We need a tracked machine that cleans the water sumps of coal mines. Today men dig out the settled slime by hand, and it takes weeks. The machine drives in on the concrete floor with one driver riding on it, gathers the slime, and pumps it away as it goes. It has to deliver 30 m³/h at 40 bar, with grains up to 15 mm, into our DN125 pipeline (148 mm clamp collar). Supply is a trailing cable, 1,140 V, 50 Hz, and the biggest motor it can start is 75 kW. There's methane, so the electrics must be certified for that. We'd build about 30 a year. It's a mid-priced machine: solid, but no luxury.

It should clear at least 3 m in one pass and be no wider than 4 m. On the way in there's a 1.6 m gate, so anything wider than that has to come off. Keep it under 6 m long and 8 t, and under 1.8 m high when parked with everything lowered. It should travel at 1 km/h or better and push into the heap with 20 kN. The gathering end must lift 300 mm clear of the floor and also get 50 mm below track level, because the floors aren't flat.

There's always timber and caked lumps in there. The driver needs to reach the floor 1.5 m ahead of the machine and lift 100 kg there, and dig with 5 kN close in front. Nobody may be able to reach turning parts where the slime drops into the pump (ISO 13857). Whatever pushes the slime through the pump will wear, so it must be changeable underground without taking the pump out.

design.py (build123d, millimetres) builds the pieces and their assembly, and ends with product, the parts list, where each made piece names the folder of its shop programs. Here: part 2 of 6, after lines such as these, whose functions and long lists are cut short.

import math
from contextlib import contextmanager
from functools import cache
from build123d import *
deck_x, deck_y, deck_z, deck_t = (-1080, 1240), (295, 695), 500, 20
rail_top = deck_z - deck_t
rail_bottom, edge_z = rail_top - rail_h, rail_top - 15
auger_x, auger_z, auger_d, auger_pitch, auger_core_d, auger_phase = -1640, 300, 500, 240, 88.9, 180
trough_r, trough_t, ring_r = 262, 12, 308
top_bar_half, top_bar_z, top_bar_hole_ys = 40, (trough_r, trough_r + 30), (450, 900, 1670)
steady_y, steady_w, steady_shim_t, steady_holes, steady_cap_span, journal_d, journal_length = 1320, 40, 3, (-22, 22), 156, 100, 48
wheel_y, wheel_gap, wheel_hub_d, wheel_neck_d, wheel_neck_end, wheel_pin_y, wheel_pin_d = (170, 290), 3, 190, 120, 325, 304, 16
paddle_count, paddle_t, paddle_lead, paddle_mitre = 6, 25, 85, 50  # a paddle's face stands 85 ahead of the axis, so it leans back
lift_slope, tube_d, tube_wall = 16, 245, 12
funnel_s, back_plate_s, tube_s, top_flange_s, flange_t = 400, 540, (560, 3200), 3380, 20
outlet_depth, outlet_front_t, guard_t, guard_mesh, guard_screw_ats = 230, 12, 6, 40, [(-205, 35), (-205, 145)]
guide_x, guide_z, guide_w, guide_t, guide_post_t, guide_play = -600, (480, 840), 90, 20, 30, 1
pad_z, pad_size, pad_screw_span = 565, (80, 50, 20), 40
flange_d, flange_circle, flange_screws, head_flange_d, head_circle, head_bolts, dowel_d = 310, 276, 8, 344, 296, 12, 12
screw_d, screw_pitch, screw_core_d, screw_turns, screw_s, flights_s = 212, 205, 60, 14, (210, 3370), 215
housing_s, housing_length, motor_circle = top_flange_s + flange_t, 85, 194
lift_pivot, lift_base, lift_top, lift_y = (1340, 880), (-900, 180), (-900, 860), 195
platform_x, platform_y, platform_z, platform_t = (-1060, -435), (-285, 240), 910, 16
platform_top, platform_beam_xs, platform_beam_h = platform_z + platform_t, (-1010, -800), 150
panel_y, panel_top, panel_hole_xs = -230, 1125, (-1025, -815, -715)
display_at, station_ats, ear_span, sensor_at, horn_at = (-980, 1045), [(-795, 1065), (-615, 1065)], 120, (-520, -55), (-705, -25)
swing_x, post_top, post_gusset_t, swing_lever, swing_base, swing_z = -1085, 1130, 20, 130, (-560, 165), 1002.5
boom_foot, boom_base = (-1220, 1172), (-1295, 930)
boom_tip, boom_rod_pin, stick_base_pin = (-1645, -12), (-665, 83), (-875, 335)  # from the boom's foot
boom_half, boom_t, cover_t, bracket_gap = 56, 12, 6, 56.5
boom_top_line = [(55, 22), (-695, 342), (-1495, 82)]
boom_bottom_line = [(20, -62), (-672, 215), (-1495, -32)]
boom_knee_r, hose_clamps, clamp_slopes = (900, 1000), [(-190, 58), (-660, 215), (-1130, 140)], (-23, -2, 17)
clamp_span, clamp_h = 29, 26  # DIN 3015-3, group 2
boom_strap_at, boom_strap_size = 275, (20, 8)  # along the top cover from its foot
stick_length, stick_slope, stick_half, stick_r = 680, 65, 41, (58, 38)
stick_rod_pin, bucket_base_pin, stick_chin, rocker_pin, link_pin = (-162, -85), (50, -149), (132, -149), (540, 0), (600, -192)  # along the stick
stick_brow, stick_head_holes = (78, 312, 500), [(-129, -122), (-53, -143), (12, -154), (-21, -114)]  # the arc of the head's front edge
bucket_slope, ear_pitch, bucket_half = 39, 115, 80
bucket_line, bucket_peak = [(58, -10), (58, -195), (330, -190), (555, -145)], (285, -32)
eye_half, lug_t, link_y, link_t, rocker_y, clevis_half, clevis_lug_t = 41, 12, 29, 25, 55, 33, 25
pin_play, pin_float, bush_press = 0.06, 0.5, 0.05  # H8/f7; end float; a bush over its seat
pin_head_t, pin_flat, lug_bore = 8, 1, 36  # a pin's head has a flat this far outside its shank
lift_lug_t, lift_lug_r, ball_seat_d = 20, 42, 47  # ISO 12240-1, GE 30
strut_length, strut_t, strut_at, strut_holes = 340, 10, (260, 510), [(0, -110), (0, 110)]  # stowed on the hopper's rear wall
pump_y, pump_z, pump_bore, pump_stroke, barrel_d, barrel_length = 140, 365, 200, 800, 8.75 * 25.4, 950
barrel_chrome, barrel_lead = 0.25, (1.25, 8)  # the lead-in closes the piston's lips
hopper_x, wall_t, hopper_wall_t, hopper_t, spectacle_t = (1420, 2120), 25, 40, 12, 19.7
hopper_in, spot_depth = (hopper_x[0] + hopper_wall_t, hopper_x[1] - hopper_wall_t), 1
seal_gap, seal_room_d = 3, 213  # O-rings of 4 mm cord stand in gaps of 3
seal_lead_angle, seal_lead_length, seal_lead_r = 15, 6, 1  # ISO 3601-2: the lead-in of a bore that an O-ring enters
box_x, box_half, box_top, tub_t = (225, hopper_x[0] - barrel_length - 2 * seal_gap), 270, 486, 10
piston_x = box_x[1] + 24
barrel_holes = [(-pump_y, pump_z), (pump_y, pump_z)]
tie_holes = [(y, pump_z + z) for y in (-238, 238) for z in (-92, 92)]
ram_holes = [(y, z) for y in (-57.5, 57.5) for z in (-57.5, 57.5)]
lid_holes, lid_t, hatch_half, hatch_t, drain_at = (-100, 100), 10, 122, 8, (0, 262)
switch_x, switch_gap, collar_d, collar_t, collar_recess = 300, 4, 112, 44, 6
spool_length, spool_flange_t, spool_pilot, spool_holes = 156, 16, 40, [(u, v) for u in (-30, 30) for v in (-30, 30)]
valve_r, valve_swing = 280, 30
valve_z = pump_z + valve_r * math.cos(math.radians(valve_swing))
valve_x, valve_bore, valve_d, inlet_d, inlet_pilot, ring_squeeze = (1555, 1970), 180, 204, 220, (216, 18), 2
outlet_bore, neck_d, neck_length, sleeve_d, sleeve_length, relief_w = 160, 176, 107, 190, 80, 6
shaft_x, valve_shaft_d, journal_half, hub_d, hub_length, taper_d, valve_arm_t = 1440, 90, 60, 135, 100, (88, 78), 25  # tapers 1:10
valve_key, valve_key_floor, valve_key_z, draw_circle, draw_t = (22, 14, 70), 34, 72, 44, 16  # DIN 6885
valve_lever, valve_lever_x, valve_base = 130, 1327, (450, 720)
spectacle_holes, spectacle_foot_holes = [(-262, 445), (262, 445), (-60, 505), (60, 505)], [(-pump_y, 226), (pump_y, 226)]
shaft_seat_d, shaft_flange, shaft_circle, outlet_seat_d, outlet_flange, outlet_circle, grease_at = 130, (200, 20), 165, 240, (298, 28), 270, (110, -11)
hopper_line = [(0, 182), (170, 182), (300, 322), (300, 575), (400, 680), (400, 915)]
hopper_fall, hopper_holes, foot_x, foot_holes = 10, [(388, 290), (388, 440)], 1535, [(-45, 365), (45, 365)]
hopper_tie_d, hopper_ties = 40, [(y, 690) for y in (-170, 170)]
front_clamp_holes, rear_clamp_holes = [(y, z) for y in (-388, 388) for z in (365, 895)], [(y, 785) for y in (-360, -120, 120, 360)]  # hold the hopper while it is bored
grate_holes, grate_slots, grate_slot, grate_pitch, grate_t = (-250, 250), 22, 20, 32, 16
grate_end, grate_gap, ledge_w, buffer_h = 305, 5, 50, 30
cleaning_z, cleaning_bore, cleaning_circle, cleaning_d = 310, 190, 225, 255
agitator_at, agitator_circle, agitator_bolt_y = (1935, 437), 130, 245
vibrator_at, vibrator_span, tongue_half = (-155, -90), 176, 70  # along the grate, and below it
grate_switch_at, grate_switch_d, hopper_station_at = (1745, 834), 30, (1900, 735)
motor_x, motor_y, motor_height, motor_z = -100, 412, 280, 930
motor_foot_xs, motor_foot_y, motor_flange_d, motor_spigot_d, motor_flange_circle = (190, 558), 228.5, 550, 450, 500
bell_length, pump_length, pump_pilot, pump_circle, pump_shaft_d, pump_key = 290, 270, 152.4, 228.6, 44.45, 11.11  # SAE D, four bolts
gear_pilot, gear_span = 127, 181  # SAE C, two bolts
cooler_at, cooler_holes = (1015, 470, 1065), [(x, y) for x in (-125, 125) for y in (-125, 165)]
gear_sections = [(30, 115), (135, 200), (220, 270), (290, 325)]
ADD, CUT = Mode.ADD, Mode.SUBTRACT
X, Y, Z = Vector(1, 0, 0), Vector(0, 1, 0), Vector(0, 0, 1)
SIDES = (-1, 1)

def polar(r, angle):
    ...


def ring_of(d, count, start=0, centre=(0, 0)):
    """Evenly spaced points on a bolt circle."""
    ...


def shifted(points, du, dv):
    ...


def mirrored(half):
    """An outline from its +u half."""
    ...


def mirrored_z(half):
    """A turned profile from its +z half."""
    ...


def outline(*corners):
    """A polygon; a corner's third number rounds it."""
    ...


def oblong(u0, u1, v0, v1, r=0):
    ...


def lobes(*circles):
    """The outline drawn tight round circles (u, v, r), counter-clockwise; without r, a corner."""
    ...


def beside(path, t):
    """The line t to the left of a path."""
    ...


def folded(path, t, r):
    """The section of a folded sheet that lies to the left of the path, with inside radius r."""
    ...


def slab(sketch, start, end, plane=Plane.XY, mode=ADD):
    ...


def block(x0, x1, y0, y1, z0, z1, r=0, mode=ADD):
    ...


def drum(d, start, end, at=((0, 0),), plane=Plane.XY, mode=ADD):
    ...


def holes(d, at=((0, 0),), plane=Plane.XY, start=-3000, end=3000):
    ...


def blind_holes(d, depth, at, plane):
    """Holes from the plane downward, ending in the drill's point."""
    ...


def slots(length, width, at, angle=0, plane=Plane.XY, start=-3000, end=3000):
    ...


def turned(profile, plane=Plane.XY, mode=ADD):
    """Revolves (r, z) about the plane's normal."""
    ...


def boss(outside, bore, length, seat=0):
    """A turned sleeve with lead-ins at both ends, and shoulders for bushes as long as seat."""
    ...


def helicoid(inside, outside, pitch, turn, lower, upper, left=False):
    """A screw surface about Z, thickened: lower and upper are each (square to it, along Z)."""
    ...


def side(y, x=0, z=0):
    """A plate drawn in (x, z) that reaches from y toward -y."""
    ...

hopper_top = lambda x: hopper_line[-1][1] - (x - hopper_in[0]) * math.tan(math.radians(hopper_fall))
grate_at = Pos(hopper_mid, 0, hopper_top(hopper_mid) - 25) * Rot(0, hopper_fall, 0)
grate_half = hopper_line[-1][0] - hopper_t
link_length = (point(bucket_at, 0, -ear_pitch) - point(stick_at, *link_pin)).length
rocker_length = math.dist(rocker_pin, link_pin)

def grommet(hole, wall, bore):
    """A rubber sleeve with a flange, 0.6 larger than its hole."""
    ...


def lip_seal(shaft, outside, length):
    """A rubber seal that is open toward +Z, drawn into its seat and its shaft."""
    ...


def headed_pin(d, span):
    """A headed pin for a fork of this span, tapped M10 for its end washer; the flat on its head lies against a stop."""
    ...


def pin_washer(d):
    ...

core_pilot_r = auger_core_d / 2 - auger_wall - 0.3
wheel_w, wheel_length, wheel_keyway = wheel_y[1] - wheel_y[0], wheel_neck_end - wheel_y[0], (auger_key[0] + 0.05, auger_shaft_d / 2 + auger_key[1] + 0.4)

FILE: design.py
@cache
def make_auger_plug():
    with BuildPart() as plug:
        turned([(0, -30), (core_pilot_r - 1, -30), (core_pilot_r, -29), (core_pilot_r, 0), (39, 0), (39, 18), (36, 21), (0, 21)])
    return plug.part


paddle_root = (wheel_hub_d / 2 - polar(paddle_lead - paddle_t / 2, paddle_mitre)[1]) / math.cos(math.radians(paddle_mitre))


@cache
def make_auger_paddle():  # its mitred end lies on the drum; one is always in the breast, so nothing runs back
    half, tip = paddle_t / 2, math.sqrt((trough_r - wheel_gap) ** 2 - paddle_lead ** 2)
    rise = half * math.tan(math.radians(paddle_mitre))
    with BuildPart() as paddle:
        slab(outline((-half, paddle_root + rise), (half, paddle_root - rise), (half, tip), (-half, tip)), -wheel_w / 2, wheel_w / 2, Plane.XZ)
    return paddle.part


@cache
def make_auger_journal():
    with BuildPart() as journal:
        boss(journal_d, auger_core_d + 0.3, journal_length)
    return journal.part


HANGER = "split screw-conveyor hanger bearing, bore 100, with hard-iron liners"
steady_top, steady_ear_t = top_bar_z[0] - steady_shim_t, 20
steady_cap_holes = ring_of(steady_cap_span, 2)


def steady_half(s):
    """The upper (s = 1) or lower half of a hanger bearing's eye, with its ears."""
    with BuildSketch() as face:
        Circle(journal_d / 2 + 16)
        Rectangle(steady_cap_span + 24, 2 * steady_ear_t)
        add(oblong(-100, 100, *sorted((0, s * 100))), mode=Mode.INTERSECT)
    slab(face.sketch, -steady_w / 2, steady_w / 2, Plane.XZ)


@cache
def make_hanger_bearing():  # carries an auger near its outer end, inside the cage
    with BuildPart() as hanger:
        steady_half(1)
        block(2 - top_bar_half, top_bar_half - 2, -steady_w / 2, steady_w / 2, 0, steady_top, 6)
        holes(journal_d + 0.6, plane=Plane.XZ)
        holes(10, steady_cap_holes)
        holes(16, [(x, 0) for x in steady_holes], start=steady_top - 34)
    return hanger.part


@cache
def make_hanger_cap():
    with BuildPart() as cap:
        steady_half(-1)
        holes(journal_d + 0.6, plane=Plane.XZ)
        holes(11, steady_cap_holes)
    return cap.part


@cache
def make_hanger_shim():  # a thinner or thicker one brings the bearing in line with the gearbox
    with BuildPart() as shim:
        block(2 - top_bar_half, top_bar_half - 2, -steady_w / 2, steady_w / 2, 0, steady_shim_t, 6)
        holes(18, [(x, 0) for x in steady_holes])
    return shim.part


flight_t, flight_turn, half_turn = 8, 356, 176  # the 4 degrees between two flights are filled by their butt weld, which is not drawn


def flight(core_d, outside, pitch, angle, left=False):
    with BuildPart() as turn:
        add(helicoid(core_d + 0.2, outside, pitch, angle, (-flight_t / 2, 0), (flight_t / 2, 0), left))
    return turn.part


@cache
def make_left_auger_flight():  # right-handed: it sweeps rearward over the lip and feeds toward the middle
    return flight(auger_core_d, auger_d, auger_pitch, half_turn)


@cache
def make_right_auger_flight():
    return flight(auger_core_d, auger_d, auger_pitch, half_turn, left=True)


# Lift conveyor and arm platform

@cache
def make_lift_tube():
    with BuildPart() as tube:
        drum(tube_d, 0, tube_s[1] - tube_s[0])
        holes(tube_d - 2 * tube_wall)
    return tube.part


@cache
def make_foot_flange():
    with BuildPart() as flange:
        drum(head_flange_d, 0, flange_t)
        holes(tube_d + 0.2)
        holes(17.5, ring_of(head_circle, head_bolts, 15))
        holes(dowel_d, ring_of(head_circle, 2))
    return flange.part


@cache
def make_top_flange():
    with BuildPart() as flange:
        drum(flange_d, 0, flange_t)
        block(-tube_d / 2, tube_d / 2, -outlet_depth, 0, 0, flange_t)  # closes the back of the outlet
        holes(tube_d - 2 * tube_wall)
        holes(11, ring_of(flange_circle, flange_screws))
    return flange.part


@cache
def make_outlet_hood():
    r, length = tube_d / 2, top_flange_s - tube_s[1]
    with BuildPart() as hood:
        slab(lobes((0, 0, r), (-r, -outlet_depth), (r, -outlet_depth)), 0, length)
        slab(lobes((0, 0, r - tube_wall), (tube_wall - r, -outlet_depth - 1), (r - tube_wall, -outlet_depth - 1)), 0, length, mode=CUT)
        holes(8, guard_screw_ats, Plane.YZ)
    return hood.part


@cache
def make_outlet_front():
    with BuildPart() as front:
        block(-tube_d / 2, tube_d / 2, -outlet_depth, -55, -outlet_front_t, 0)
        holes(tube_d + 0.2)
    return front.part


@cache
def make_outlet_guard():  # ISO 13857: openings of 40 square, over 200 from the screw's last flight
    half, floor, length, pitch = tube_d / 2, -outlet_depth - guard_t, top_flange_s - tube_s[1], guard_mesh + guard_t
    with BuildSketch() as mesh, Locations((0, length / 2)), GridLocations(pitch, pitch, 4, 4):
        RectangleRounded(guard_mesh, guard_mesh, 3)
    with BuildPart() as guard:
        slab(folded([(-half, floor + 55), (-half, floor), (half, floor), (half, floor + 55)], -guard_t, guard_t), -outlet_front_t, length + flange_t)
        slab(mesh.sketch, -floor, guard_t - floor, Plane.XZ, CUT)
        holes(9, guard_screw_ats, Plane.YZ)
    return guard.part


def under_tube(x, n):
    """The (x, z) at x of the line n above the conveyor's axis."""
    return x, auger_z + (x - auger_x) * math.tan(math.radians(lift_slope)) + n / math.cos(math.radians(lift_slope))


@cache
def make_pivot_hanger():
    top = shifted([under_tube(1375, 12), under_tube(1195, 12)], -lift_pivot[0], -lift_pivot[1])
    with BuildPart() as hanger:
        slab(lobes((0, 0, 72), *top), 0, 20)
        holes(100.2)
    return hanger.part


pivot_half = tube_d / 2 + 30


@cache
def make_pivot_boss():
    with BuildPart() as sleeve:
        boss(100, 70, 2 * pivot_half, 60)
    return sleeve.part


@cache
def make_platform_leg():
    with BuildPart() as leg:
        ear = [under_tube(guide_x - 60, -12), (guide_x - 50, pad_z - 32, 10), (guide_x + 50, pad_z - 32, 10), under_tube(guide_x + 75, -12)]  # for the guide pad
        slab(outline(under_tube(-960, -12), *ear, under_tube(-480, -12), (-480, platform_z), (platform_beam_xs[0], platform_z), (platform_beam_xs[0], platform_z - platform_beam_h)), 0, platform_t)
        holes(44, [lift_top])
        holes(8, ring_of(pad_screw_span, 2, 0, (guide_x, pad_z)))
    return leg.part


@cache
def make_platform():
    (front, rear), (left, right) = platform_x, platform_y
    with BuildPart() as platform:
        block(front, rear, left, right, 0, platform_t, 10)
        drum(104, 0, platform_t, [(swing_x, 0)])
        holes(50, [(swing_x, 0)])
        holes(6, ring_of(ear_span, 2, 90, horn_at))
    return platform.part


@cache
def make_platform_beam():  # takes the swing post's load out to the legs, and backs the panel
    leg, low = tube_d / 2 + platform_t, platform_z - platform_beam_h
    with BuildPart() as beam:
        slab(outline((panel_y, platform_z - 25), (-leg, low), (leg, low), (leg, platform_z), (panel_y, platform_z)), 0, platform_t)
    return beam.part


@cache
def make_platform_tie():
    with BuildPart() as tie:
        block(-tube_d / 2, tube_d / 2, platform_z - platform_beam_h, platform_z, 0, platform_t)
    return tie.part


@cache
def make_platform_spine():  # lies under the post's gusset, from beam to tie
    with BuildPart() as spine:
        block(*platform_beam_xs, platform_z - platform_beam_h, platform_z, 0, platform_t)
    return spine.part


@cache
def make_lift_head_lug():
    with BuildPart() as lug:
        slab(lobes((0, 0, lift_lug_r), (70, platform_z - lift_top[1]), (-70, platform_z - lift_top[1])), 0, lift_lug_t)
        holes(ball_seat_d)
    return lug.part


@cache
def make_lift_gusset():  # carries a lift ram's lug to the platform's leg
    inner, outer = tube_d / 2 + platform_t, lift_y - lift_lug_t / 2
    with BuildPart() as gusset:
        slab(outline((inner, platform_z - 110), (outer, platform_z - 30), (outer, platform_z), (inner, platform_z)), 0, 25)
    return gusset.part


@cache
def make_control_panel():
    with BuildPart() as panel:
        slab(outline((platform_x[0], platform_top), (-445, platform_top), (-445, panel_top, 10), (platform_x[0], panel_top)), 0, 10)
        holes(34, [(x, platform_top + 26) for x in panel_hole_xs])
        holes(6, [hole for centre in (display_at, *station_ats) for hole in ring_of(ear_span, 2, 0, centre)])
    return panel.part


@cache
def make_panel_grommet():
    return grommet(34, 10, 12)


@cache
def make_post_wall():
    with BuildPart() as wall:
        block(panel_y + 10, -37.5, platform_top, panel_top, 0, 12)
    return wall.part


@cache
def make_swing_post():
    with BuildPart() as post:
        boss(90, 48, post_top - platform_top, 40)
    return post.part


@cache
def make_post_gusset():
    with BuildPart() as gusset:
        slab(outline((0, 0), (220, 0), (220, 20), (25, panel_top - platform_top - 10), (0, panel_top - platform_top - 10)), 0, post_gusset_t)
    return gusset.part


@cache
def make_swing_ram_stand():
    with BuildPart() as stand:
        slab(outline(*mirrored([(70, 0), (45, 130, 15)])), 0, 20)
    return stand.part


@cache
def make_stand_rib():
    with BuildPart() as rib:
        slab(outline((0, 0), (48, 0), (48, 30), (12, 120), (0, 120)), 0, 15)
    return rib.part


@cache
def make_swing_ram_lug():
    with BuildPart() as lug:
        slab(lobes((0, 0, 36), (55, -42), (55, 42)), 0, clevis_lug_t)
        holes(lug_bore)
    return lug.part


@cache
def make_sensor_bracket():
    with BuildPart() as bracket:
        slab(outline(*mirrored([(85, 0), (85, 165, 35)])), 0, 8)
        holes(9, [(s * 45, 110) for s in SIDES])
    return bracket.part


@cache
def make_screw_core():
    with BuildPart() as core:
        drum(screw_core_d, 0, screw_s[1] - screw_s[0])
        holes(screw_core_d - 16, end=screw_s[1])
    return core.part


@cache
def make_screw_flight():  # the last one ends inside the tube, short of the outlet
    return flight(screw_core_d, screw_d, screw_pitch, flight_turn)


key_length, keyseat_w, foot_key_z, top_key_z = 110, 13.96, 29, 127  # DIN 6885, 14 x 9, tight in a P9 seat


@cache
def make_screw_foot():
    with BuildPart() as foot:
        turned([(0, -60), (20.8, -60), (21.8, -59), (21.8, 0), (29, 0), (29, 26), (22.48, 26), (22.48, 142), (21.5, 143), (0, 143)])
        slots(key_length, keyseat_w, [(0, foot_key_z + key_length / 2)], 90, Plane.YZ, 17)
    return foot.part


@cache
def make_screw_journal():
    with BuildPart() as journal:
        turned([(0, -60), (20.8, -60), (21.8, -59), (21.8, 0), (32.5, 0), (32.5, 58), (31.5, 60), (27.505, 60), (27.505, 113), (26, 113), (26, 115.2), (27.505, 115.2), (27.505, 120), (24.98, 122), (24.98, 241), (24, 242), (0, 242)])
        slots(key_length, keyseat_w, [(0, top_key_z + key_length / 2)], 90, Plane.YZ, 19.5)
    return journal.part


@cache
def make_thrust_housing():
    with BuildPart() as housing:
        turned([(35, 0), (148, 0), (149, 1), (149, 31), (148, 32), (116, 32), (116, housing_length - 1), (115, housing_length), (51, housing_length), (50, housing_length - 1), (50, 30), (45, 30), (45, 12), (35, 12)])
        holes(10, ring_of(flange_circle, flange_screws))
        blind_holes(12, 30, ring_of(motor_circle, 5, 54), Plane.XY.offset(housing_length))
    return housing.part


@cache
def make_shaft_seal():
    with BuildPart() as seal:
        turned([(33.5, 0), (45.15, 0), (45.15, 10), (41, 10), (41, 3), (36, 3), (35, 8), (32, 8), (32, 6), (33.5, 4)])
    return seal.part


THRUST = "double-row tapered roller bearing 55x100x50"


@cache
def make_thrust_bearing_cone():
    with BuildPart() as cone:
        turned([(27.5, 0), (35, 0), (41, 25), (35, 50), (27.5, 50)])
    return cone.part


@cache
def make_thrust_bearing_cup():
    with BuildPart() as cup:
        turned([(50, 0), (50, 50), (35.05, 50), (41.05, 25), (35.05, 0)])
    return cup.part


@cache
def make_circlip():
    with BuildPart() as clip:
        drum(62, 0, 2)
        holes(52)
        block(0, 40, -4, 4, 0, 2, mode=CUT)
    return clip.part


SCREW_MOTOR = "radial piston hydraulic motor 315 cm3, 540 N m at 12 MPa, with cross-port reliefs at 16 MPa"


@cache
def make_screw_motor():
    with BuildPart() as motor:
        turned([(42, -5), (49.95, -5), (49.95, 0), (145, 0), (145, 18), (80, 18), (80, 125), (62, 135), (62, 168), (48, 178), (0, 178), (0, 140.1), (40.05, 140.1), (40.05, 15), (35.05, 15), (35.05, 0), (42, 0)])
        for angle in range(90, 450, 72):
            slab(oblong(-42, 42, 34, 122, 10), 65, 146, Plane((0, 0, 0), polar(1, angle + 90), polar(1, angle)))
            slab(oblong(-52, 52, 30, 126, 10), 146, 162, Plane((0, 0, 0), polar(1, angle + 90), polar(1, angle)))
        holes(13.5, ring_of(motor_circle, 5, 54), end=18)
    return motor.part


@cache
def make_screw_motor_shaft():
    with BuildPart() as sleeve:
        turned([(25, 8), (35, 8), (35, 15.1), (40, 15.1), (40, 140), (0, 140), (0, 130), (25, 130)])
        block(0, 28.9, -7.05, 7.05, 0, 130, mode=CUT)
    return sleeve.part


# Arm

bracket_z = platform_z - 21, post_top + 22


@cache
def make_bracket_cheek():
    low, high = bracket_z
    with BuildSketch() as face:
        add(lobes((*boom_base, 41), (swing_x - 25, low), (swing_x - 25, high), (*boom_foot, 50)))
        add(oblong(swing_x - 58, swing_x + 40, low + 20, high - 22, 15), mode=CUT)
    with BuildPart() as cheek:
        slab(face.sketch, 0, 15)
        holes(40, [boom_foot])
        holes(30, [boom_base])
    return cheek.part


@cache
def make_bracket_lug():
    with BuildPart() as lug:
        slab(lobes((-75, -bracket_gap), (0, 0, bracket_gap), (-75, bracket_gap)), 0, 20)
        holes(40)
    return lug.part


@cache
def make_bracket_back():
    with BuildPart() as back:
        block(-bracket_gap, bracket_gap, bracket_z[0] + 20, bracket_z[1] - 20, 0, 12)
    return back.part


@cache
def make_swing_lever():
    with BuildPart() as lever:
        slab(lobes((-150, bracket_gap + 15), (-60, bracket_gap + 15), (0, swing_lever, 34)), 0, clevis_lug_t)
        holes(lug_bore, [(0, swing_lever)])
    return lever.part


@cache
def make_ram_spacer():  # carries the pin close to the ram's eye
    with BuildPart() as spacer:
        boss(56, 30, bracket_gap - eye_half)
    return spacer.part


@cache
def make_boom_side():
    (a, b, c), (d, e, f) = boom_top_line, boom_bottom_line
    with BuildPart() as plate:
        slab(outline((*a, 40), (*b, boom_knee_r[0]), c, f, (*e, boom_knee_r[1] + cover_t), (*d, 40)), 0, boom_t)
        holes(70.2)
        holes(8, hose_clamps)
    return plate.part


def boom_cover(line, t, r):
    start = Vector(*line[0]) + (Vector(*line[1]) - Vector(*line[0])).normalized() * 70
    with BuildPart() as cover:
        slab(folded([tuple(start)[:2], *line[1:]], t, r), -boom_half, boom_half)
    return cover.part


@cache
def make_boom_top():
    return boom_cover(boom_top_line, -cover_t, boom_knee_r[0])


@cache
def make_boom_belly():
    return boom_cover(boom_bottom_line, cover_t, boom_knee_r[1])


@cache
def make_boom_strap():
    with BuildPart() as strap:
        block(-boom_strap_size[0] / 2, boom_strap_size[0] / 2, -boom_half, boom_half, 0, boom_strap_size[1], 3)
    return strap.part


@cache
def make_boom_nose():
    with BuildPart() as nose:
        block(boom_t - boom_half, boom_half - boom_t, boom_bottom_line[2][1] + 3, boom_top_line[2][1] - 1, 0, cover_t)
    return nose.part


@cache
def make_boom_fork():
    with BuildPart() as fork:
        slab(lobes((0, 0, 46), (300, 48, 22), (330, 112, 22)), 0, 15)
        holes(40)
    return fork.part


@cache
def make_arm_boss():
    with BuildPart() as sleeve:
        boss(70, 48, 2 * boom_half - 1, 40)
    return sleeve.part


def boom_lug(pin, skin, reach):
    """A lug round a pin, standing on one of the boom's covers."""
    with BuildSketch() as face:
        add(lobes(*((*pin, 36), *reach)))
        add(skin, mode=CUT)
    with BuildPart() as lug:
        slab(face.sketch, 0, lug_t)
        holes(30, [pin])
    return lug.part


def boom_skin():
    (a, b, c), (d, e, f) = beside(boom_top_line, -cover_t), beside(boom_bottom_line, cover_t)
    return outline(a, (*b, boom_knee_r[0] + cover_t), c, f, (*e, boom_knee_r[1]), d)


@cache
def make_boom_ram_lug():
    return boom_lug(boom_rod_pin, boom_skin(), [(-540, 118), (-540, 190), (-860, 190), (-860, 118)])


@cache
def make_stick_ram_lug():
    return boom_lug(stick_base_pin, boom_skin(), [(-955, 268), (-955, 200), (-620, 200), (-620, 292)])


@cache
def make_hose_clamp():
    with BuildPart() as clamp:
        block(-15, 15, -26.5, 26.5, 0, clamp_h + 3, 3)
        holes(15, [(s * clamp_span / 2, clamp_h / 2) for s in SIDES], Plane.YZ)
        holes(9)
    return clamp.part


@cache
def make_stick_side():
    with BuildPart() as plate:
        slab(lobes((0, 0, stick_r[0]), (stick_length, 0, stick_r[1])), 0, 6)
        holes(70.2)
        holes(52.2, [rocker_pin, (stick_length, 0)])
    return plate.part


@cache
def make_stick_cover():
    with BuildPart() as cover:
        block(0, stick_length - 45, -stick_half, stick_half, 0, cover_t)
    return cover.part


@cache
def make_stick_head():
    with BuildPart() as plate:
        slab(lobes((0, 0, stick_r[0] - 6), (*stick_rod_pin, 40), stick_brow, (*stick_chin, 40), (190, -12, stick_r[0] - 2)), 0, lug_t)
        holes(70.2)
        holes(30, [stick_rod_pin, bucket_base_pin])
        holes(10, stick_head_holes)
    return plate.part


@cache
def make_stick_boss():
    with BuildPart() as sleeve:
        boss(52, 36, 2 * rocker_y - 1, 30)
    return sleeve.part


@cache
def make_rocker():
    with BuildPart() as rocker:
        slab(lobes((0, 0, 30), (rocker_length / 2, -12, 32), (rocker_length, 0, 30)), 0, lug_t)
        holes(30, [(0, 0), (rocker_length, 0)])
    return rocker.part


@cache
def make_link_plate():
    with BuildPart() as plate:
        slab(lobes((0, 0, 30), (link_length, 0, 30)), 0, link_t)
        holes(lug_bore, [(0, 0), (link_length, 0)])
    return plate.part


@cache
def make_link_web():
    with BuildPart() as web:
        block(-link_y, link_y, -20, 20, 0, lug_t)
    return web.part


@cache
def make_bucket_shell():
    with BuildPart() as shell:
        slab(folded(bucket_line, 8, 24), 8 - bucket_half, bucket_half - 8)
    return shell.part


@cache
def make_bucket_side():
    a, b, c, d = bucket_line
    with BuildPart() as plate:
        slab(outline(a, (*b, 32), (*c, 32), d, (d[0] - 3, d[1] + 8), bucket_peak), 0, 8)
    return plate.part


cutter_t, cutter_land, cutter_bevel = 6, 2, 30
cutter_corners = [*shifted([(0, 0), (12, -50)], *bucket_peak), *shifted([(-75, -10), (-3, 8)], *bucket_line[3])]
cutter_edge = Vector(*cutter_corners[-1]), Vector(*cutter_corners[0])


@cache
def make_side_cutter():  # doubles the leading edge of a bucket's side
    (tip, peak), (run, rise) = cutter_edge, polar(cutter_t, cutter_bevel)
    section = Plane(tip + Z * (cutter_t / 2), Z.cross(peak - tip), peak - tip)
    with BuildPart() as strip:
        slab(outline(*cutter_corners), 0, cutter_t)
        for s in SIDES:
            slab(outline((0, s * cutter_land / 2), (run, s * (cutter_land / 2 + rise)), (0, s * cutter_t)), -20, 320, section, CUT)
    return strip.part

@cache
def make_bucket_ear():
    back = bucket_line[0][0]
    with BuildPart() as ear:
        slab(lobes((0, 0, 34), (0, -ear_pitch, 34), (back, -162), (back, bucket_line[0][1] - 4)), 0, lug_t)
        holes(30, [(0, 0), (0, -ear_pitch)])
    return ear.part


tooth_length = 225


@cache
def make_bucket_edge():  # backs the shell under the tooth
    with BuildPart() as edge:
        block(-80, 70, -bucket_half, bucket_half, 0, 12, 6)
    return edge.part


@cache
def make_tooth():
    with BuildPart() as tooth:
        slab(outline((-50, 0), (70, 0), (70, -20), (tooth_length, 2), (tooth_length, 4), (85, 30, 60), (-50, 8)), -12.5, 12.5, Plane.XZ)
    return tooth.part


@cache
def make_clevis_pin():
    return headed_pin(30, 2 * clevis_half)


@cache
def make_ram_pin():
    return headed_pin(30, 2 * (eye_half + lug_t))


@cache
def make_link_pin():
    return headed_pin(30, 2 * (rocker_y + lug_t))


@cache
def make_boom_ram_pin():
    return headed_pin(30, 2 * (bracket_gap + 15))


@cache
def make_boom_pin():
    return headed_pin(40, 2 * (bracket_gap + 15))


@cache
def make_king_pin():
    return headed_pin(40, bracket_z[1] - bracket_z[0])


@cache
def make_pivot_pin():
    return headed_pin(60, 2 * (pivot_half + 21))


@cache
def make_small_end_washer():
    return pin_washer(30)


@cache
def make_end_washer():
    return pin_washer(40)


@cache
def make_large_end_washer():
    return pin_washer(60)


# Slurry pump and hopper

def box_wall():
    block(-box_half, box_half, rail_bottom, box_top, 0, wall_t, 4)
    holes(22, tie_holes)
    blind_holes(8, 22, [(y, -wall_t / 2) for y in lid_holes], Plane((0, box_top, 0), X, Y))


@cache
def make_water_box_front():
    with BuildPart() as wall:
        box_wall()
        holes(80.5, barrel_holes)
        holes(16, [drain_at, *(hole for centre in barrel_holes for hole in shifted(ram_holes, *centre))])
    return wall.part


@cache
def make_water_box_rib():  # carries the rams' thrust out to the tie rods
    with BuildPart() as rib:
        slab(outline(*mirrored([(212, 0), (212, 30), (110, 80)])), 0, 20)
    return rib.part


@cache
def make_water_box_rear():
    with BuildPart() as wall:
        box_wall()
        holes(pump_bore + 2, barrel_holes)
    return wall.part


@cache
def make_water_box_tub():
    half = box_half - 6
    with BuildPart() as tub:
        slab(folded([(-half, box_top), (-half, rail_bottom), (half, rail_bottom), (half, box_top)], tub_t, 16), box_x[0] + wall_t, box_x[1] - wall_t, Plane.YZ)
    return tub.part


@cache
def make_tie_sleeve():  # takes a tie rod dry through the water box
    with BuildPart() as sleeve:
        drum(28, box_x[0] + wall_t, box_x[1] - wall_t)
        holes(22)
    return sleeve.part


lid_points = [(x, y) for x in (box_x[0] + wall_t / 2, box_x[1] - wall_t / 2) for y in lid_holes]
switch_points, lid_top = [(switch_x, s * pump_y) for s in SIDES], box_top + lid_t


@cache
def make_water_box_lid():
    with BuildPart() as lid:
        block(*box_x, -box_half, box_half, 0, lid_t, 6)
        block(box_x[0] + wall_t, box_x[1] - wall_t, 10 - hatch_half, hatch_half - 10, 0, lid_t, 10, CUT)
        holes(9, lid_points)
        holes(18, switch_points)
    return lid.part


@cache
def make_water_box_hatch():  # the pistons are changed through it
    with BuildPart() as hatch:
        block(*box_x, -hatch_half, hatch_half, 0, hatch_t, 6)
        holes(9, lid_points)
        holes(40, [(290, 0)])  # for filling, and to let the box breathe
    return hatch.part


@cache
def make_stroke_switch():  # its thread sets the gap
    with BuildPart() as switch:
        drum(18, pump_z + collar_d / 2 + switch_gap - lid_top, 10)
        drum(8, 10, 18)
        slab(outline(*ring_of(27.7, 6)), 0, 4)
    return switch.part


@cache
def make_trip_collar():  # the rod's flange; it comes under its switch when the rod is home
    r, pilot = collar_d / 2, spool_pilot / 2
    with BuildPart() as collar:
        turned([(28.05, 0), (r - 1, 0), (r, 1), (r, collar_t - 1), (r - 1, collar_t), (pilot, collar_t), (pilot, 18), (11, 18), (11, collar_recess), (28.05, collar_recess)])
        holes(12, spool_holes)
        holes(13.5, ring_of(2 * math.hypot(*spool_holes[0]), 2))  # with the link out, two bolts through these draw the piston into the water box
    return collar.part


@cache
def make_piston_link():
    half, r, pilot = spool_length / 2, collar_d / 2, spool_pilot / 2 - 0.03
    with BuildPart() as link:
        turned(mirrored_z([(0, half + 4), (pilot - 1, half + 4), (pilot, half + 3), (pilot, half), (r, half), (r, half - spool_flange_t), (25, half - spool_flange_t)]))
        holes(13.5, spool_holes)
    return link.part


@cache
def make_barrel_spigot():
    with BuildPart() as spigot:
        slab(lobes((-pump_y, 0, 122), (pump_y, 0, 122)), 0, 12)
        holes(barrel_d + 0.6, [(s * pump_y, 0) for s in SIDES])
    return spigot.part


@cache
def make_barrel_ring():  # takes the tie rods' pull, and backs the O-ring inside it
    with BuildPart() as ring:
        drum(barrel_d, 0, seal_gap)
        holes(seal_room_d)
    return ring.part


@cache
def make_slurry_barrel():  # honed tube, with room for its chrome
    r, (flare, length) = pump_bore / 2 + barrel_chrome, barrel_lead
    with BuildPart() as barrel:
        turned([(r + flare, 0), (barrel_d / 2, 0), (barrel_d / 2, barrel_length), (r, barrel_length), (r, length)])
    return barrel.part


tie_rod_length = 1260


@cache
def make_tie_rod():
    with BuildPart() as rod:
        drum(20, -tie_rod_length, 0)
    return rod.part


PUMP_RAM = "hydraulic cylinder 100/56 x 800, 25 MPa, cushioned, rephasing valves at both ends, front flange with spigot seal"
pump_rod_length, rod_port_z, rod_setback = 966, -55, spool_length + collar_t - collar_recess
pump_tail = piston_x - rod_setback - pump_rod_length - box_x[0]


@cache
def make_pump_ram_barrel():
    with BuildPart() as barrel:
        turned([(0, pump_tail - 30), (45, pump_tail - 30), (60, pump_tail - 8), (60, -40), (58, -40), (58, 0), (0, 0)])
        block(-75, 75, -75, 75, -25, 0, 12)
        drum(80, 0, 20)
        drum(30, 0, 78, [(0, rod_port_z)], Plane.XZ)
        holes(100, start=pump_tail, end=pump_tail + 60 + pump_stroke)
        holes(56.1, start=pump_tail)
        holes(17.5, ram_holes, start=-25)
    return barrel.part


@cache
def make_pump_ram_rod():
    with BuildPart() as rod:
        drum(56, -pump_rod_length, 0)
        drum(99.9, -pump_rod_length, 60 - pump_rod_length)
        holes(20, start=-45)
    return rod.part


@cache
def make_slurry_piston():  # its lips are 2 mm larger when free, and are drawn as they lie in the chromed bore
    r = pump_bore / 2 - 0.04
    with BuildPart() as piston:
        turned([(spool_pilot / 2, 0), (r - 4, 0), (r, 4), (r, 30), (r - 5, 36), (r - 5, 64), (r, 70), (r, 96), (r - 4, 100), (0, 100), (0, 6), (spool_pilot / 2, 6)])
        holes(12, spool_holes, end=26)
    return piston.part


def hopper_wall(top):
    """The right half of an end wall's outline, 10 outside the hopper's sides."""
    return [*beside(hopper_line, -10)[1:-1], (hopper_line[-1][0] + 10, top)]


def seal_seat(d, face):
    """A bore through an end wall from a flange's face; its mouth is a cone with rounded edges, which closes the O-ring."""
    r = d / 2
    mouth = r + seal_lead_length * math.tan(math.radians(seal_lead_angle))
    rim = mouth + 2 * seal_lead_r
    turned([(0, spot_depth), (rim, spot_depth), (rim, 0), (mouth, 0, seal_lead_r), (r, -seal_lead_length, seal_lead_r), (r, -hopper_wall_t), (0, -hopper_wall_t)], face, CUT)


shaft_holes, outlet_holes = ring_of(shaft_circle, 6), ring_of(outlet_circle, 12, 15)


@cache
def make_hopper_front():  # its bearing seat is bored and faced after welding, in line with the rear wall's
    a, b, c, d, e = hopper_wall(hopper_line[-1][1])
    with BuildPart() as wall:
        slab(outline(*mirrored([a, (250, rail_bottom), (425, rail_bottom), (425, rail_top - 4), (b[0], rail_top - 4), c, d, e])), 0, hopper_wall_t)
        holes(pump_bore + 2, barrel_holes)
        holes(shaft_flange[0] + 2, [(0, valve_z)], end=spot_depth)
        seal_seat(shaft_seat_d, Plane((0, valve_z, spot_depth), X, -Z))
        holes(20, tie_holes)
        holes(22, mirrored(hopper_holes) + hopper_ties)
        holes(13.5, spectacle_holes + spectacle_foot_holes)
        holes(6.6, front_clamp_holes)
        blind_holes(12, 31, shifted(shaft_holes, 0, -valve_z), Plane((0, 0, spot_depth), X, -Z))
    return wall.part


@cache
def make_hopper_rear():  # the delivery pipe pulls on it with 113 kN
    with BuildPart() as wall:
        slab(outline(*mirrored(hopper_wall(hopper_top(hopper_in[1])))), 0, hopper_wall_t)
        holes(outlet_flange[0] + 2, [(0, valve_z)], start=hopper_wall_t - spot_depth)
        seal_seat(outlet_seat_d, Plane((0, valve_z, hopper_wall_t - spot_depth), X, Z))
        blind_holes(12, 31, shifted(outlet_holes, 0, valve_z), Plane.XY.offset(hopper_wall_t - spot_depth))
        holes(6.6, rear_clamp_holes)
        holes(22, hopper_ties)
        holes(cleaning_bore, [(0, cleaning_z)])
        blind_holes(8, 18, ring_of(cleaning_circle, 6, 0, (0, cleaning_z)), Plane.XY.offset(hopper_wall_t))
        blind_holes(10, 20, [hole for s in SIDES for hole in shifted(strut_holes, s * strut_at[0], strut_at[1])], Plane.XY.offset(hopper_wall_t))
    return wall.part


def hopper_side():
    front, rear = hopper_in
    slab(folded(hopper_line, hopper_t, 12), front, rear, Plane.YZ)
    slab(outline((front, hopper_top(front)), (rear, hopper_top(rear)), (rear, hopper_top(front))), -500, 0, Plane.XZ, CUT)
    holes(44, [agitator_at], Plane.XZ)
    holes(13.5, ring_of(agitator_circle, 4, 45, agitator_at), Plane.XZ)


@cache
def make_hopper_right_side():
    with BuildPart() as plate:
        hopper_side()
        holes(6, ring_of(ear_span, 2, 0, hopper_station_at), Plane.XZ)
    return plate.part


@cache
def make_hopper_left_side():
    with BuildPart() as plate:
        hopper_side()
        notch = oblong(vibrator_at[0] - tongue_half - grate_gap, vibrator_at[0] + tongue_half + grate_gap, -8, 60, grate_gap)
        slab(notch, 0, hopper_line[-1][0], Plane(grate_at * side(hopper_line[-1][0] + 1)), CUT)  # for the grate's tongue
        holes(6, ring_of(56, 2, -hopper_fall, grate_switch_at), Plane.XZ)
        holes(grate_switch_d + 0.5, [grate_switch_at], Plane.XZ)
        mirror(about=Plane.XZ, mode=Mode.REPLACE)
    return plate.part


@cache
def make_hopper_rim():
    with BuildPart() as rim:
        drum(34, -415, 415)
    return rim.part


@cache
def make_hopper_tie():  # shares the outlet's pull between the two walls; cut to suit them, and unbolted to lift the S-tube out
    with BuildPart() as tie:
        drum(hopper_tie_d, *hopper_in)
        for end, way in zip(hopper_in, (-Z, Z)):
            blind_holes(20, 42, [(0, 0)], Plane((0, 0, end), X, way))
    return tie.part


@cache
def make_hopper_eye():
    with BuildPart() as eye:
        slab(lobes((0, -48), (45, 0, 34), (0, 48)), 0, 15)
        holes(26, [(45, 0)])
    return eye.part


@cache
def make_hopper_foot():
    with BuildPart() as foot:
        block(-70, 70, hopper_line[2][0], 420, 0, 12, 4)
        holes(13.5, foot_holes)
    return foot.part


@cache
def make_hopper_gusset():
    with BuildPart() as gusset:
        slab(outline((hopper_line[2][0], deck_z + 12), (415, deck_z + 12), (390, 669.5), (312, 587.6), (hopper_line[2][0], 560)), 0, 12)
    return gusset.part


@cache
def make_hopper_shelf():
    with BuildPart() as shelf:
        slab(outline((-125, 0), (125, 0), (125, 170, 10), (-125, 170, 10)), 0, 8)
        slots(120, 16, [(0, 80)])
    return shelf.part


@cache
def make_pivot_lug():
    root = hopper_x[0] - lift_pivot[0]
    with BuildPart() as lug:
        slab(lobes((0, 0, 58), (root, -100), (root, hopper_line[-1][1] - lift_pivot[1] - 5)), 0, 20)
        holes(60)
    return lug.part


buffer_y, hanger_y = grate_half - ledge_w / 2, hopper_line[-1][0] + grate_gap
buffer_points = [(x, s * buffer_y) for x in grate_holes for s in SIDES]


@cache
def make_grate_ledge():
    with BuildPart() as ledge:
        block(-ledge_w / 2, ledge_w / 2, -6, 6, -280, 280)
        holes(10, [(0, z) for z in grate_holes], Plane.XZ)
    return ledge.part


@cache
def make_grate_buffer():
    with BuildPart() as buffer:
        drum(40, 0, buffer_h)
        drum(10, -12, 0)
        holes(10, start=buffer_h - 11)
    return buffer.part


@cache
def make_grate():  # stands on rubber, clear of the hopper, and carries the vibrator: 2 kN on 50 kg
    half = grate_half - grate_gap
    with BuildPart() as grate:
        block(-grate_end, grate_end, -half, half, 0, grate_t, 5)
        block(vibrator_at[0] - tongue_half, vibrator_at[0] + tongue_half, -hanger_y, -half, 0, grate_t)
        rows = [k - (grate_slots - 1) / 2 for k in range(grate_slots)]
        slots(174, grate_slot, [(190 * i, grate_pitch * k) for i in (-1, 0, 1) for k in rows if i < 1 or abs(k) > 3])  # too narrow for a hand; none over the S-tube's neck, which a finger could reach
        holes(11, buffer_points)
    return grate.part


@cache
def make_vibrator_hanger():
    with BuildPart() as hanger:
        slab(outline(*mirrored([(60, -78, 20), (vibrator_span / 2 + 22, 0, 20), (tongue_half, grate_t - vibrator_at[1])])), 0, 12)
        holes(10, ring_of(vibrator_span, 2))
    return hanger.part


def spectacles(t, eye_d, bolt_d):
    with BuildPart() as plate:
        slab(outline(*mirrored([(160, 200, 20), (282, 340, 20), (282, 475, 15), (90, 530, 15)])), 0, t)
        holes(eye_d, barrel_holes)
        holes(bolt_d, spectacle_holes + spectacle_foot_holes)
    return plate.part


@cache
def make_spectacle_shim():  # holds the two O-rings behind the plate
    return spectacles(seal_gap, seal_room_d, 13.5)


@cache
def make_spectacle_plate():
    return spectacles(spectacle_t, pump_bore, 12)


ring_x = hopper_in[0] + seal_gap + spectacle_t


@cache
def make_cutting_ring():  # the slurry presses it on with 21 kN, against 20 kN under its face; the rubber ring adds the rest
    with BuildPart() as ring:
        turned([(valve_bore / 2, 0), (115, 0), (120, 5), (120, 39), (119, 40), (109, 40), (108.2, 39), (108.2, 18), (valve_bore / 2, 18)])
    return ring.part


@cache
def make_thrust_ring():
    with BuildPart() as ring:
        drum(216.2, 0, 10)
        holes(valve_bore + 6)
    return ring.part


inlet_x = ring_x + 18 + 10 - ring_squeeze


@cache
def make_s_tube_inlet():  # its pilot and face are ground after welding, true to the hub
    (pilot, reach), length = inlet_pilot, valve_x[0] - inlet_x
    with BuildPart() as collar:
        turned([(valve_bore / 2, 0), (pilot / 2, 0), (pilot / 2, reach - relief_w), (pilot / 2 - 0.5, reach - relief_w), (pilot / 2 - 0.5, reach), (inlet_d / 2, reach), (inlet_d / 2, length - 1), (inlet_d / 2 - 1, length), (valve_bore / 2, length)])
    return collar.part


def s_path(beyond=0):
    """The S-tube's centre line, from its inlet to its outlet on the X axis."""
    length = valve_x[1] - valve_x[0]
    with BuildLine() as path:
        if beyond:
            Line((-beyond, -valve_r), (0, -valve_r))
        TangentArc((0, -valve_r), (length / 2, -valve_r / 2), tangent=(1, 0))
        TangentArc((length, 0), (length / 2, -valve_r / 2), tangent=(-1, 0))
        if beyond:
            Line((length, 0), (length + beyond, 0))
    return path.wire()


def s_bend(bore):
    """The casting, hollow or solid; its ends have draft from the plane of the bends."""
    length, lean = valve_x[1] - valve_x[0], 120 * math.tan(math.radians(1.05))
    with BuildPart() as tube:
        with BuildSketch(Plane.YZ), Locations((-valve_r, 0)):
            Circle(valve_d / 2)
            if bore:
                Circle(bore / 2, mode=CUT)
        sweep(path=s_path())
        slab(outline((0, 0), (lean, -120), (length - lean, -120), (length, 0), (length - lean, 120), (lean, 120)), -length, length, Plane.XZ, Mode.INTERSECT)
    return tube.part


@cache
def make_s_tube():
    return s_bend(valve_bore)


@cache
def make_s_tube_outlet():  # the sleeve's seat is ground after welding, in line with the hub
    seat, shoulder = neck_d / 2 + 0.04, neck_length - sleeve_length
    with BuildPart() as neck:
        turned([(valve_bore / 2, 0), (valve_d / 2, 0), (valve_d / 2, shoulder), (seat - 0.5, shoulder), (seat - 0.5, shoulder + relief_w), (seat, shoulder + relief_w), (seat, neck_length), (outlet_bore / 2, neck_length), (outlet_bore / 2, shoulder), (valve_bore / 2, 2)])
    return neck.part


sleeve_run_d = sleeve_d - 0.2  # its chrome takes half of this play


@cache
def make_outlet_sleeve():  # hardened, chromed and renewable
    r, bore = sleeve_run_d / 2, neck_d / 2
    with BuildPart() as sleeve:
        turned([(bore + 1, 0), (r - 1, 0), (r, 1), (r, sleeve_length - 1.5), (r - 1.5, sleeve_length), (bore + 1, sleeve_length), (bore, sleeve_length - 1), (bore, 1)])
    return sleeve.part


@cache
def make_s_tube_arm():
    with BuildSketch() as face:
        add(lobes((0, 0, hub_d / 2 + 20), (-100, -valve_r + 25), (100, -valve_r + 25)))
        with Locations((0, -valve_r)):
            Circle(inlet_d / 2 + 0.1, mode=CUT)
    with BuildPart() as arm:
        slab(face.sketch, 0, valve_arm_t)
        holes(hub_d + 0.2)
    return arm.part


@cache
def make_s_tube_web():  # backs the arm against the slurry's thrust on the inlet
    bend, hub_end = s_path().edges()[0], shaft_x + journal_half + hub_length - valve_x[0]
    with BuildSketch() as face:
        with Locations(bend.arc_center):
            Circle(bend.radius - valve_d / 2)
        add(outline((0, -valve_r), (150, -valve_r), (150, -170), (hub_end, -hub_d / 2), (0, -hub_d / 2)), mode=Mode.INTERSECT)
    with BuildPart() as web:
        slab(face.sketch, -10, 10)
    return web.part


draw_holes, valve_keyseat_w, valve_run_d = ring_of(draw_circle, 3, 60), valve_key[0] - 0.04, valve_shaft_d - pin_play - 0.1  # its chrome takes 0.1
shaft_half = journal_half + hub_length - 3
taper_end_r = (taper_d[0] - (taper_d[0] - taper_d[1]) * (shaft_half - journal_half) / hub_length) / 2


@cache
def make_valve_shaft():  # its tapers carry 8.8 kN m by friction, and its keys set the lever
    big, r = taper_d[0] / 2, valve_run_d / 2
    with BuildPart() as shaft:
        turned(mirrored_z([(0, shaft_half), (taper_end_r, shaft_half), (big, journal_half), (r, journal_half - (r - big))]))
        for s in SIDES:
            slots(valve_key[2], valve_keyseat_w, [(0, s * (valve_key_z + valve_key[2] / 2))], 90, Plane.YZ, valve_key_floor)
            blind_holes(16, 34, draw_holes, Plane((0, 0, s * shaft_half), X, Z * s))
    return shaft.part


valve_keyway = valve_key[0] + 0.05, valve_key_floor + valve_key[1] + 0.3


@cache
def make_valve_hub():  # one is welded to the S-tube, one to the lever
    r = hub_d / 2
    with BuildPart() as hub:
        turned([(taper_d[0] / 2, 0), (r - 1, 0), (r, 1), (r, hub_length - 1), (r - 1, hub_length), (taper_end_r, hub_length), (taper_end_r, shaft_half - journal_half)])
        block(0, valve_keyway[1], -valve_keyway[0] / 2, valve_keyway[0] / 2, 0, hub_length, mode=CUT)
    return hub.part


@cache
def make_draw_plate():  # draws a hub up its taper with 300 kN
    with BuildPart() as plate:
        drum(110, 0, draw_t)
        holes(17.5, draw_holes)
    return plate.part


@cache
def make_valve_lever():
    with BuildPart() as lever:
        drum(hub_d + 25, 0, clevis_lug_t)
        slab(lobes((0, 0, 56), (0, valve_lever, 34)), 0, clevis_lug_t)
        holes(hub_d + 0.2)
        holes(lug_bore, [(0, valve_lever)])
    return lever.part


shaft_shim_t, shaft_washer_t, shaft_bush, shaft_nose = 1, 4, (valve_shaft_d, 105, 60), -76
shaft_seal_t, shaft_groove, shaft_grease_z, shaft_grease_angle = 10, (111, 10), 10, 210  # the groove's diameter and width
shaft_nipple = Plane((*polar(shaft_flange[0] / 2, shaft_grease_angle), shaft_grease_z), Z, polar(1, shaft_grease_angle))
shaft_housing_end = hopper_x[0] + spot_depth - (shaft_x - journal_half + shaft_shim_t + shaft_washer_t)


@cache
def make_shaft_housing():  # takes the S-tube's 33 kN of end thrust; from the hopper outward: wiper, seal, bush, grease groove and a seal that sends the grease inward
    r, (d, t), bore = shaft_seat_d / 2 - 0.03, shaft_flange, shaft_bush[1] / 2
    spigot = [(r - 2, shaft_nose), (r, shaft_nose + 6), (r, -27.5), (r - 3, -27.5), (r - 3, -22), (r, -22), (r, 0)]
    groove = [(u, shaft_grease_z + v * shaft_groove[1] / 2) for u, v in ((bore, 1), (shaft_groove[0] / 2, 1), (shaft_groove[0] / 2, -1), (bore, -1))]
    with BuildPart() as housing:
        turned([*spigot, (d / 2 - 1, 0), (d / 2, 1), (d / 2, t - 1), (d / 2 - 1, t), (hub_d / 2, t), (hub_d / 2, shaft_housing_end), (bore + 1, shaft_housing_end), (bore, shaft_housing_end - 1), *groove, (bore, shaft_nose + 1), (bore + 1, shaft_nose)])
        holes(13.5, shaft_holes)
        blind_holes(8.5, d / 2 - bore, [(0, 0)], shaft_nipple)
        holes(10, plane=shaft_nipple, start=-14, end=1)
    return housing.part


@cache
def make_shaft_wiper():
    return lip_seal(*shaft_bush[:2], 8)


@cache
def make_valve_shaft_seal():
    return lip_seal(*shaft_bush[:2], shaft_seal_t)


outlet_bush, outlet_bush_z, outlet_seal_z, outlet_nose = (sleeve_d, 206, 40), 66, (46, 57), 116


@cache
def make_outlet_housing():  # from the pipe inward: pressure seal, grease groove, bush and wiper
    r, (d, t), seat, land = outlet_seat_d / 2 - 0.04, outlet_flange, outlet_bush[1] / 2, sleeve_d / 2 + 0.5
    spigot = [(r, 0), (r, 22), (r - 2.9, 22), (r - 2.9, 27.5), (r, 27.5), (r, outlet_nose - 6), (r - 2, outlet_nose)]
    grease = [(seat, outlet_bush_z), (grease_at[0], outlet_bush_z), (grease_at[0], outlet_bush_z - 4), (land, outlet_bush_z - 4)]
    seal = [(land, outlet_seal_z[1]), (seat, outlet_seal_z[1]), (seat, outlet_seal_z[0]), (land, outlet_seal_z[0])]
    with BuildPart() as housing:
        turned([(outlet_bore / 2, seal_gap - t), (87.5, seal_gap - t), (87.5, -t), (d / 2 - 1, -t), (d / 2, 1 - t), (d / 2, 0), *spigot, (seat + 1, outlet_nose), (seat, outlet_nose - 1), *grease, *seal, (land, 39), (outlet_bore / 2, 39)])
        holes(13.5, outlet_holes)
        face, rim = Plane((grease_at[0], 0, -t), X, -Z), Plane((d / 2, 0, grease_at[1]), Y, X)
        blind_holes(8.5, t + outlet_bush_z - 2, [(0, 0)], face)
        blind_holes(8.5, d / 2 - grease_at[0], [(0, 0)], rim)
        for mouth in (face, rim):
            holes(10, plane=mouth, start=-14, end=1)
    return housing.part


@cache
def make_outlet_seal():
    return lip_seal(*outlet_bush[:2], outlet_seal_z[1] - outlet_seal_z[0] - 1)


@cache
def make_outlet_wiper():
    return lip_seal(*outlet_bush[:2], 9)


@cache
def make_grease_nipple():
    with BuildPart() as nipple:
        turned([(0, -7), (5, -7), (5, 4), (2.5, 5), (2.5, 8), (3.2, 9.5), (2, 12), (0, 12)])
        slab(outline(*ring_of(12.7, 6)), 0, 4)
    return nipple.part


@cache
def make_outlet_reducer():
    r = outlet_flange[0] / 2
    with BuildPart() as reducer:
        turned([(outlet_bore / 2, 0), (r, 0), (r, 18), (90, 18), (69, 66), (69, 76), (74, 76), (74, 92), (62.5, 92), (62.5, 64)])
        holes(13.5, outlet_holes)
    return reducer.part


agitator_half, tub_half = 280, hopper_line[2][0]


@cache
def make_agitator_core():
    with BuildPart() as core:
        drum(60, -agitator_half, agitator_half)
        holes(40)
        holes(16.5, [(0, s * agitator_bolt_y) for s in SIDES], Plane.YZ)
    return core.part


@cache
def make_agitator_paddle():
    with BuildPart() as paddle:
        slab(outline(*mirrored([(22, 30), (42, 125, 10)])), 0, 12)
    return paddle.part


AGITATOR_MOTOR, AGITATOR_BEARING = "geared orbital hydraulic motor, 700 N m at 25 rpm, with face seal", "sealed flange bearing unit with 40 mm stub shaft and face seal"


@cache
def make_agitator_motor():
    with BuildPart() as motor:
        turned([(20.05, 0), (92, 0), (92, 250), (96, 250), (96, 274), (62, 274), (62, 284), (0, 284), (0, 60.1), (28.05, 60.1), (28.05, 20), (20.05, 20)])
        holes(12, ring_of(agitator_circle, 4, 45), end=26)
        holes(11, ring_of(162, 14), start=268)
        holes(22, [(0, -30), (25, 22)], start=276)
    return motor.part


def agitator_stub():
    with BuildPart() as stub:
        turned([(0, -80), (18.9, -80), (19.9, -79), (19.9, 0), (20, 0), (20, 20.1), (28, 20.1), (28, 60), (0, 60)])
        holes(16.5, [(0, agitator_bolt_y - tub_half)], Plane.YZ)
    return stub.part


@cache
def make_agitator_motor_shaft():
    return agitator_stub()


@cache
def make_agitator_bearing():
    with BuildPart() as unit:
        turned([(20.05, 0), (85, 0), (85, 26), (50, 30), (46, 72), (0, 72), (0, 60.1), (28.05, 60.1), (28.05, 20), (20.05, 20)])
        holes(12, ring_of(agitator_circle, 4, 45), end=24)
    return unit.part


@cache
def make_agitator_bearing_shaft():
    return agitator_stub()


@cache
def make_grate_vibrator():
    with BuildPart() as vibrator:
        slab(lobes((-vibrator_span / 2, 0, 16), (0, -5, 72), (vibrator_span / 2, 0, 16), (0, 5, 72)), 0, 12)
        turned([(0, 0), (75, 0), (75, 70), (70, 76), (62, 76), (62, 70), (56, 70), (56, 86), (0, 86)])
        holes(11, ring_of(vibrator_span, 2))
        holes(10, start=80)
    return vibrator.part


@cache
def make_grate_switch():  # its nose lies flush in the wall, 5 from the grate's flag; it is sure to 8, and its thread sets the gap
    with BuildPart() as switch:
        drum(grate_switch_d, -hopper_t, 78)
        block(-38, 38, -21, 21, 0, 6, 6)
        block(-21, 21, -21, 21, 0, 55, 4)
        slab(outline(*ring_of(41.6, 6)), 55, 61)
        drum(20, 0, 95)
        holes(6.6, ring_of(56, 2))
    return switch.part


@cache
def make_grate_flag():  # with the grate's edge, a target of 60 x 41 for the switch
    with BuildPart() as flag:
        block(-30, 30, -25, 0, 0, 12)
    return flag.part


@cache
def make_accumulator():
    with BuildPart() as accumulator:
        block(-50, 50, -85, 85, 0, 12, 10)
        turned([(0, 0), (35, 0), (35, 55), (56, 75, 15), (56, 300, 35), (14, 325), (14, 340), (0, 340)])
        solenoid = Plane((0, 0, 48), Z, polar(1, 135))  # of the dump valve
        drum(36, 0, 85, plane=solenoid)
        drum(10, 85, 95, plane=solenoid)
        holes(13.5, ring_of(140, 2, 90))
    return accumulator.part


# Power unit

MOTOR = "flameproof induction motor 75 kW 1140 V 1480 rpm, IEC 280S B35"
motor_feet = [(x, s * motor_foot_y) for x in motor_foot_xs for s in SIDES]


@cache
def make_main_motor():
    with BuildSketch() as fins, PolarLocations(224, 30, 6):
        Rectangle(52, 9)
    with BuildPart() as motor:
        turned([(0, -5), (motor_spigot_d / 2, -5), (motor_spigot_d / 2, 0), (motor_flange_d / 2, 0), (motor_flange_d / 2, 24), (205, 24), (205, 600), (255, 600), (255, 860, 50), (0, 860)], Plane.YZ)
        slab(fins.sketch, 75, 590, Plane.YZ)
        for s in SIDES:
            block(130, 598, *sorted((s * 120, s * 267)), -motor_height, 30 - motor_height)
            block(130, 598, *sorted((s * 120, s * 180)), -motor_height, -120)
        turned([(0, 150), (105, 150), (105, 305), (122, 305), (122, 325), (95, 345), (0, 352)], Plane((290, 0, 0)))
        block(225, 355, -185, 0, 190, 275, 10)
        drum(16, 320, 338, ring_of(222, 6, 30, (290, 0)))  # the terminal cover's screws
        turned([(0, 150), (70, 150), (70, 305, 30), (0, 305)], Plane((150, 0, 0)))  # the cable entry
        slab(oblong(450, 560, -32, 32, 4), 200, 254, Plane.XY.rotated((24, 0, 0)))  # the rating plate's pad
        holes(46, motor_feet, start=30 - motor_height)
        holes(24, motor_feet)
        holes(18.5, ring_of(motor_flange_circle, 8, 22.5), Plane.YZ, -5, 24)
        turned([(0, -5), (40.05, -5), (40.05, 90), (141, 90), (141, 570), (40.05, 570), (40.05, 680), (240, 680), (240, 810), (0, 810)], Plane.YZ, CUT)
        holes(36, [*ring_of(180, 8), *ring_of(310, 14)], Plane.YZ, 800)
    return motor.part


@cache
def make_main_motor_rotor():
    with BuildPart() as rotor:
        turned([(0, -140), (36.5, -140), (37.515, -139), (37.515, -6), (40, -6), (40, 90.1), (55, 90.1), (55, 130), (140, 130), (140, 530), (55, 530), (55, 569.9), (40, 569.9), (40, 770), (210, 770), (210, 780), (0, 780)], Plane.YZ)
        block(-135, -15, -10, 10, 0, 42)
        with BuildSketch() as blades, PolarLocations(140, 8):
            Rectangle(130, 5)
        slab(blades.sketch, 700, 770, Plane.YZ)
    return rotor.part


@cache
def make_bell_housing():
    with BuildPart() as bell:
        turned([(motor_spigot_d / 2 + 0.05, 0), (motor_flange_d / 2 - 4, 0), (motor_flange_d / 2 - 4, 20), (222, 20), (135, 100, 40), (135, bell_length), (pump_pilot / 2 + 0.05, bell_length), (pump_pilot / 2 + 0.05, bell_length - 32),
                (122, bell_length - 32), (122, 92), (208, 12), (motor_spigot_d / 2 + 0.05, 6)])
        holes(17.5, ring_of(motor_flange_circle, 8, 22.5))
        holes(20, ring_of(pump_circle, 4, 45), start=bell_length - 32)
        slots(110, 10, [(u, 180) for u in (-25, 0, 25)], 90, Plane.YZ)
    return bell.part


@cache
def make_coupling():
    with BuildPart() as coupling:
        turned([(37.5, 12), (62, 12), (62, 100), (80, 100), (80, 190), (55, 190), (55, 250), (pump_shaft_d / 2, 250), (pump_shaft_d / 2, 165), (0, 165), (0, 141), (37.5, 141)])
        block(-10, 10, 0, 42.2, 12, 141, mode=CUT)
        block(-pump_key / 2, pump_key / 2, 0, 27.3, 165, 250, mode=CUT)
    return coupling.part


PUMP = "axial piston pump 112 cm3, 25 MPa, with summating power limiter, SAE D, through drive SAE C"


@cache
def make_main_pump():
    with BuildPart() as pump:
        drum(pump_pilot, -12, 0)
        block(-104, 104, -104, 104, 0, 22, 24)
        drum(184, 0, pump_length)
        block(-110, 110, -56, 56, 50, pump_length, 12)
        block(-56, 56, -104, 104, 50, pump_length, 12)
        block(-36, 36, 0, 165, 170, 250, 10)
        drum(18, 250, 268, [(x, 140) for x in (-17, 17)])  # the limiter's setting screws
        drum(26, -110, 0, [(x, 150) for x in (-28, 28)], Plane.XZ)  # gauge plugs
        drum(36, -118, 0, [(0, 100)], Plane.XZ)
        drum(36, -118, 0, [(0, 100)], Plane.YZ)
        holes(22, ring_of(pump_circle, 4, 45), end=22)
        holes(16, ring_of(gear_span, 2), start=pump_length - 32)
        holes(gear_pilot + 0.1, start=pump_length - 13)
        turned([(0, -12), (22.55, -12), (22.55, 40), (60.05, 40), (60.05, 200.1), (25.05, 200.1), (25.05, pump_length), (0, pump_length)], mode=CUT)
    return pump.part


def spline(play=0):
    """SAE C, 14 teeth."""
    return outline(*[polar((15.6 if k % 4 < 2 else 13.3) + play, 360 * k / 56) for k in range(56)])


@cache
def make_main_pump_shaft():
    with BuildPart() as shaft:
        turned([(0, -115), (pump_shaft_d / 2, -115), (pump_shaft_d / 2, 40.1), (60, 40.1), (60, 200), (25, 200), (25, pump_length - 15), (0, pump_length - 15)])
        block(-pump_key / 2, pump_key / 2, 0, 27.1, -110, -45)
        slab(spline(0.1), pump_length - 58, pump_length, mode=CUT)
    return shaft.part


GEAR_PUMPS = "four-section gear pump 63 + 32 + 16 cm3, 20 MPa, and 6 cm3 for the pilot oil, SAE C"


@cache
def make_gear_pumps():
    with BuildPart() as pumps:
        drum(gear_pilot, -12.5, 0)
        slab(lobes((-gear_span / 2, 0, 19), (0, -4, 70), (gear_span / 2, 0, 19), (0, 4, 70)), 0, 18)
        block(-62, 62, -72, 72, 18, 335, 22)
        for start, end in gear_sections:
            block(-68, 68, -80, 80, start, end, 14)
            drum(30, -92, 92, [(0, (start + end) / 2)], Plane.XZ)
            drum(24, -74, 0, [(0, (start + end) / 2)], Plane.YZ)
        holes(17.5, ring_of(gear_span, 2), end=18)
        turned([(0, -13), (16.05, -13), (16.05, 20), (25.05, 20), (25.05, 60.1), (0, 60.1)], mode=CUT)
    return pumps.part


@cache
def make_gear_pump_shaft():
    with BuildPart() as shaft:
        slab(spline(), -56, -14)
        turned([(0, -14), (16, -14), (16, 20.1), (25, 20.1), (25, 60), (0, 60)])
    return shaft.part


COOLER = "air-oil cooler 0.45 kW/K, 0.9 m3/s, with two-pole flameproof fan motor 1140 V 1.5 kW 2850 rpm and its thermistors"


@cache
def make_oil_cooler():
    foot = deck_z - cooler_at[2]
    with BuildPart() as cooler:
        block(-190, 190, -80, 135, -215, 215)
        holes(340, plane=Plane.XZ, start=0)
        slots(330, 10, [(x, 0) for x in range(-160, 161, 32)], 90, Plane.XZ)
        for s in SIDES:
            block(*sorted((s * 100, s * 150)), -145, 185, foot, foot + 10)
            block(*sorted((s * 100, s * 150)), 0, 60, foot, -215)
            block(-163, 163, -105, -80, s * 72 - 4, s * 72 + 4)
        for r in range(91, 170, 14):
            turned([(r, 81), (r + 3, 81), (r + 3, 84), (r, 84)], Plane.XZ)  # the fan's guard
        holes(160, plane=Plane.XZ, start=70)
        holes(11, cooler_holes, end=foot + 10)
    return cooler.part
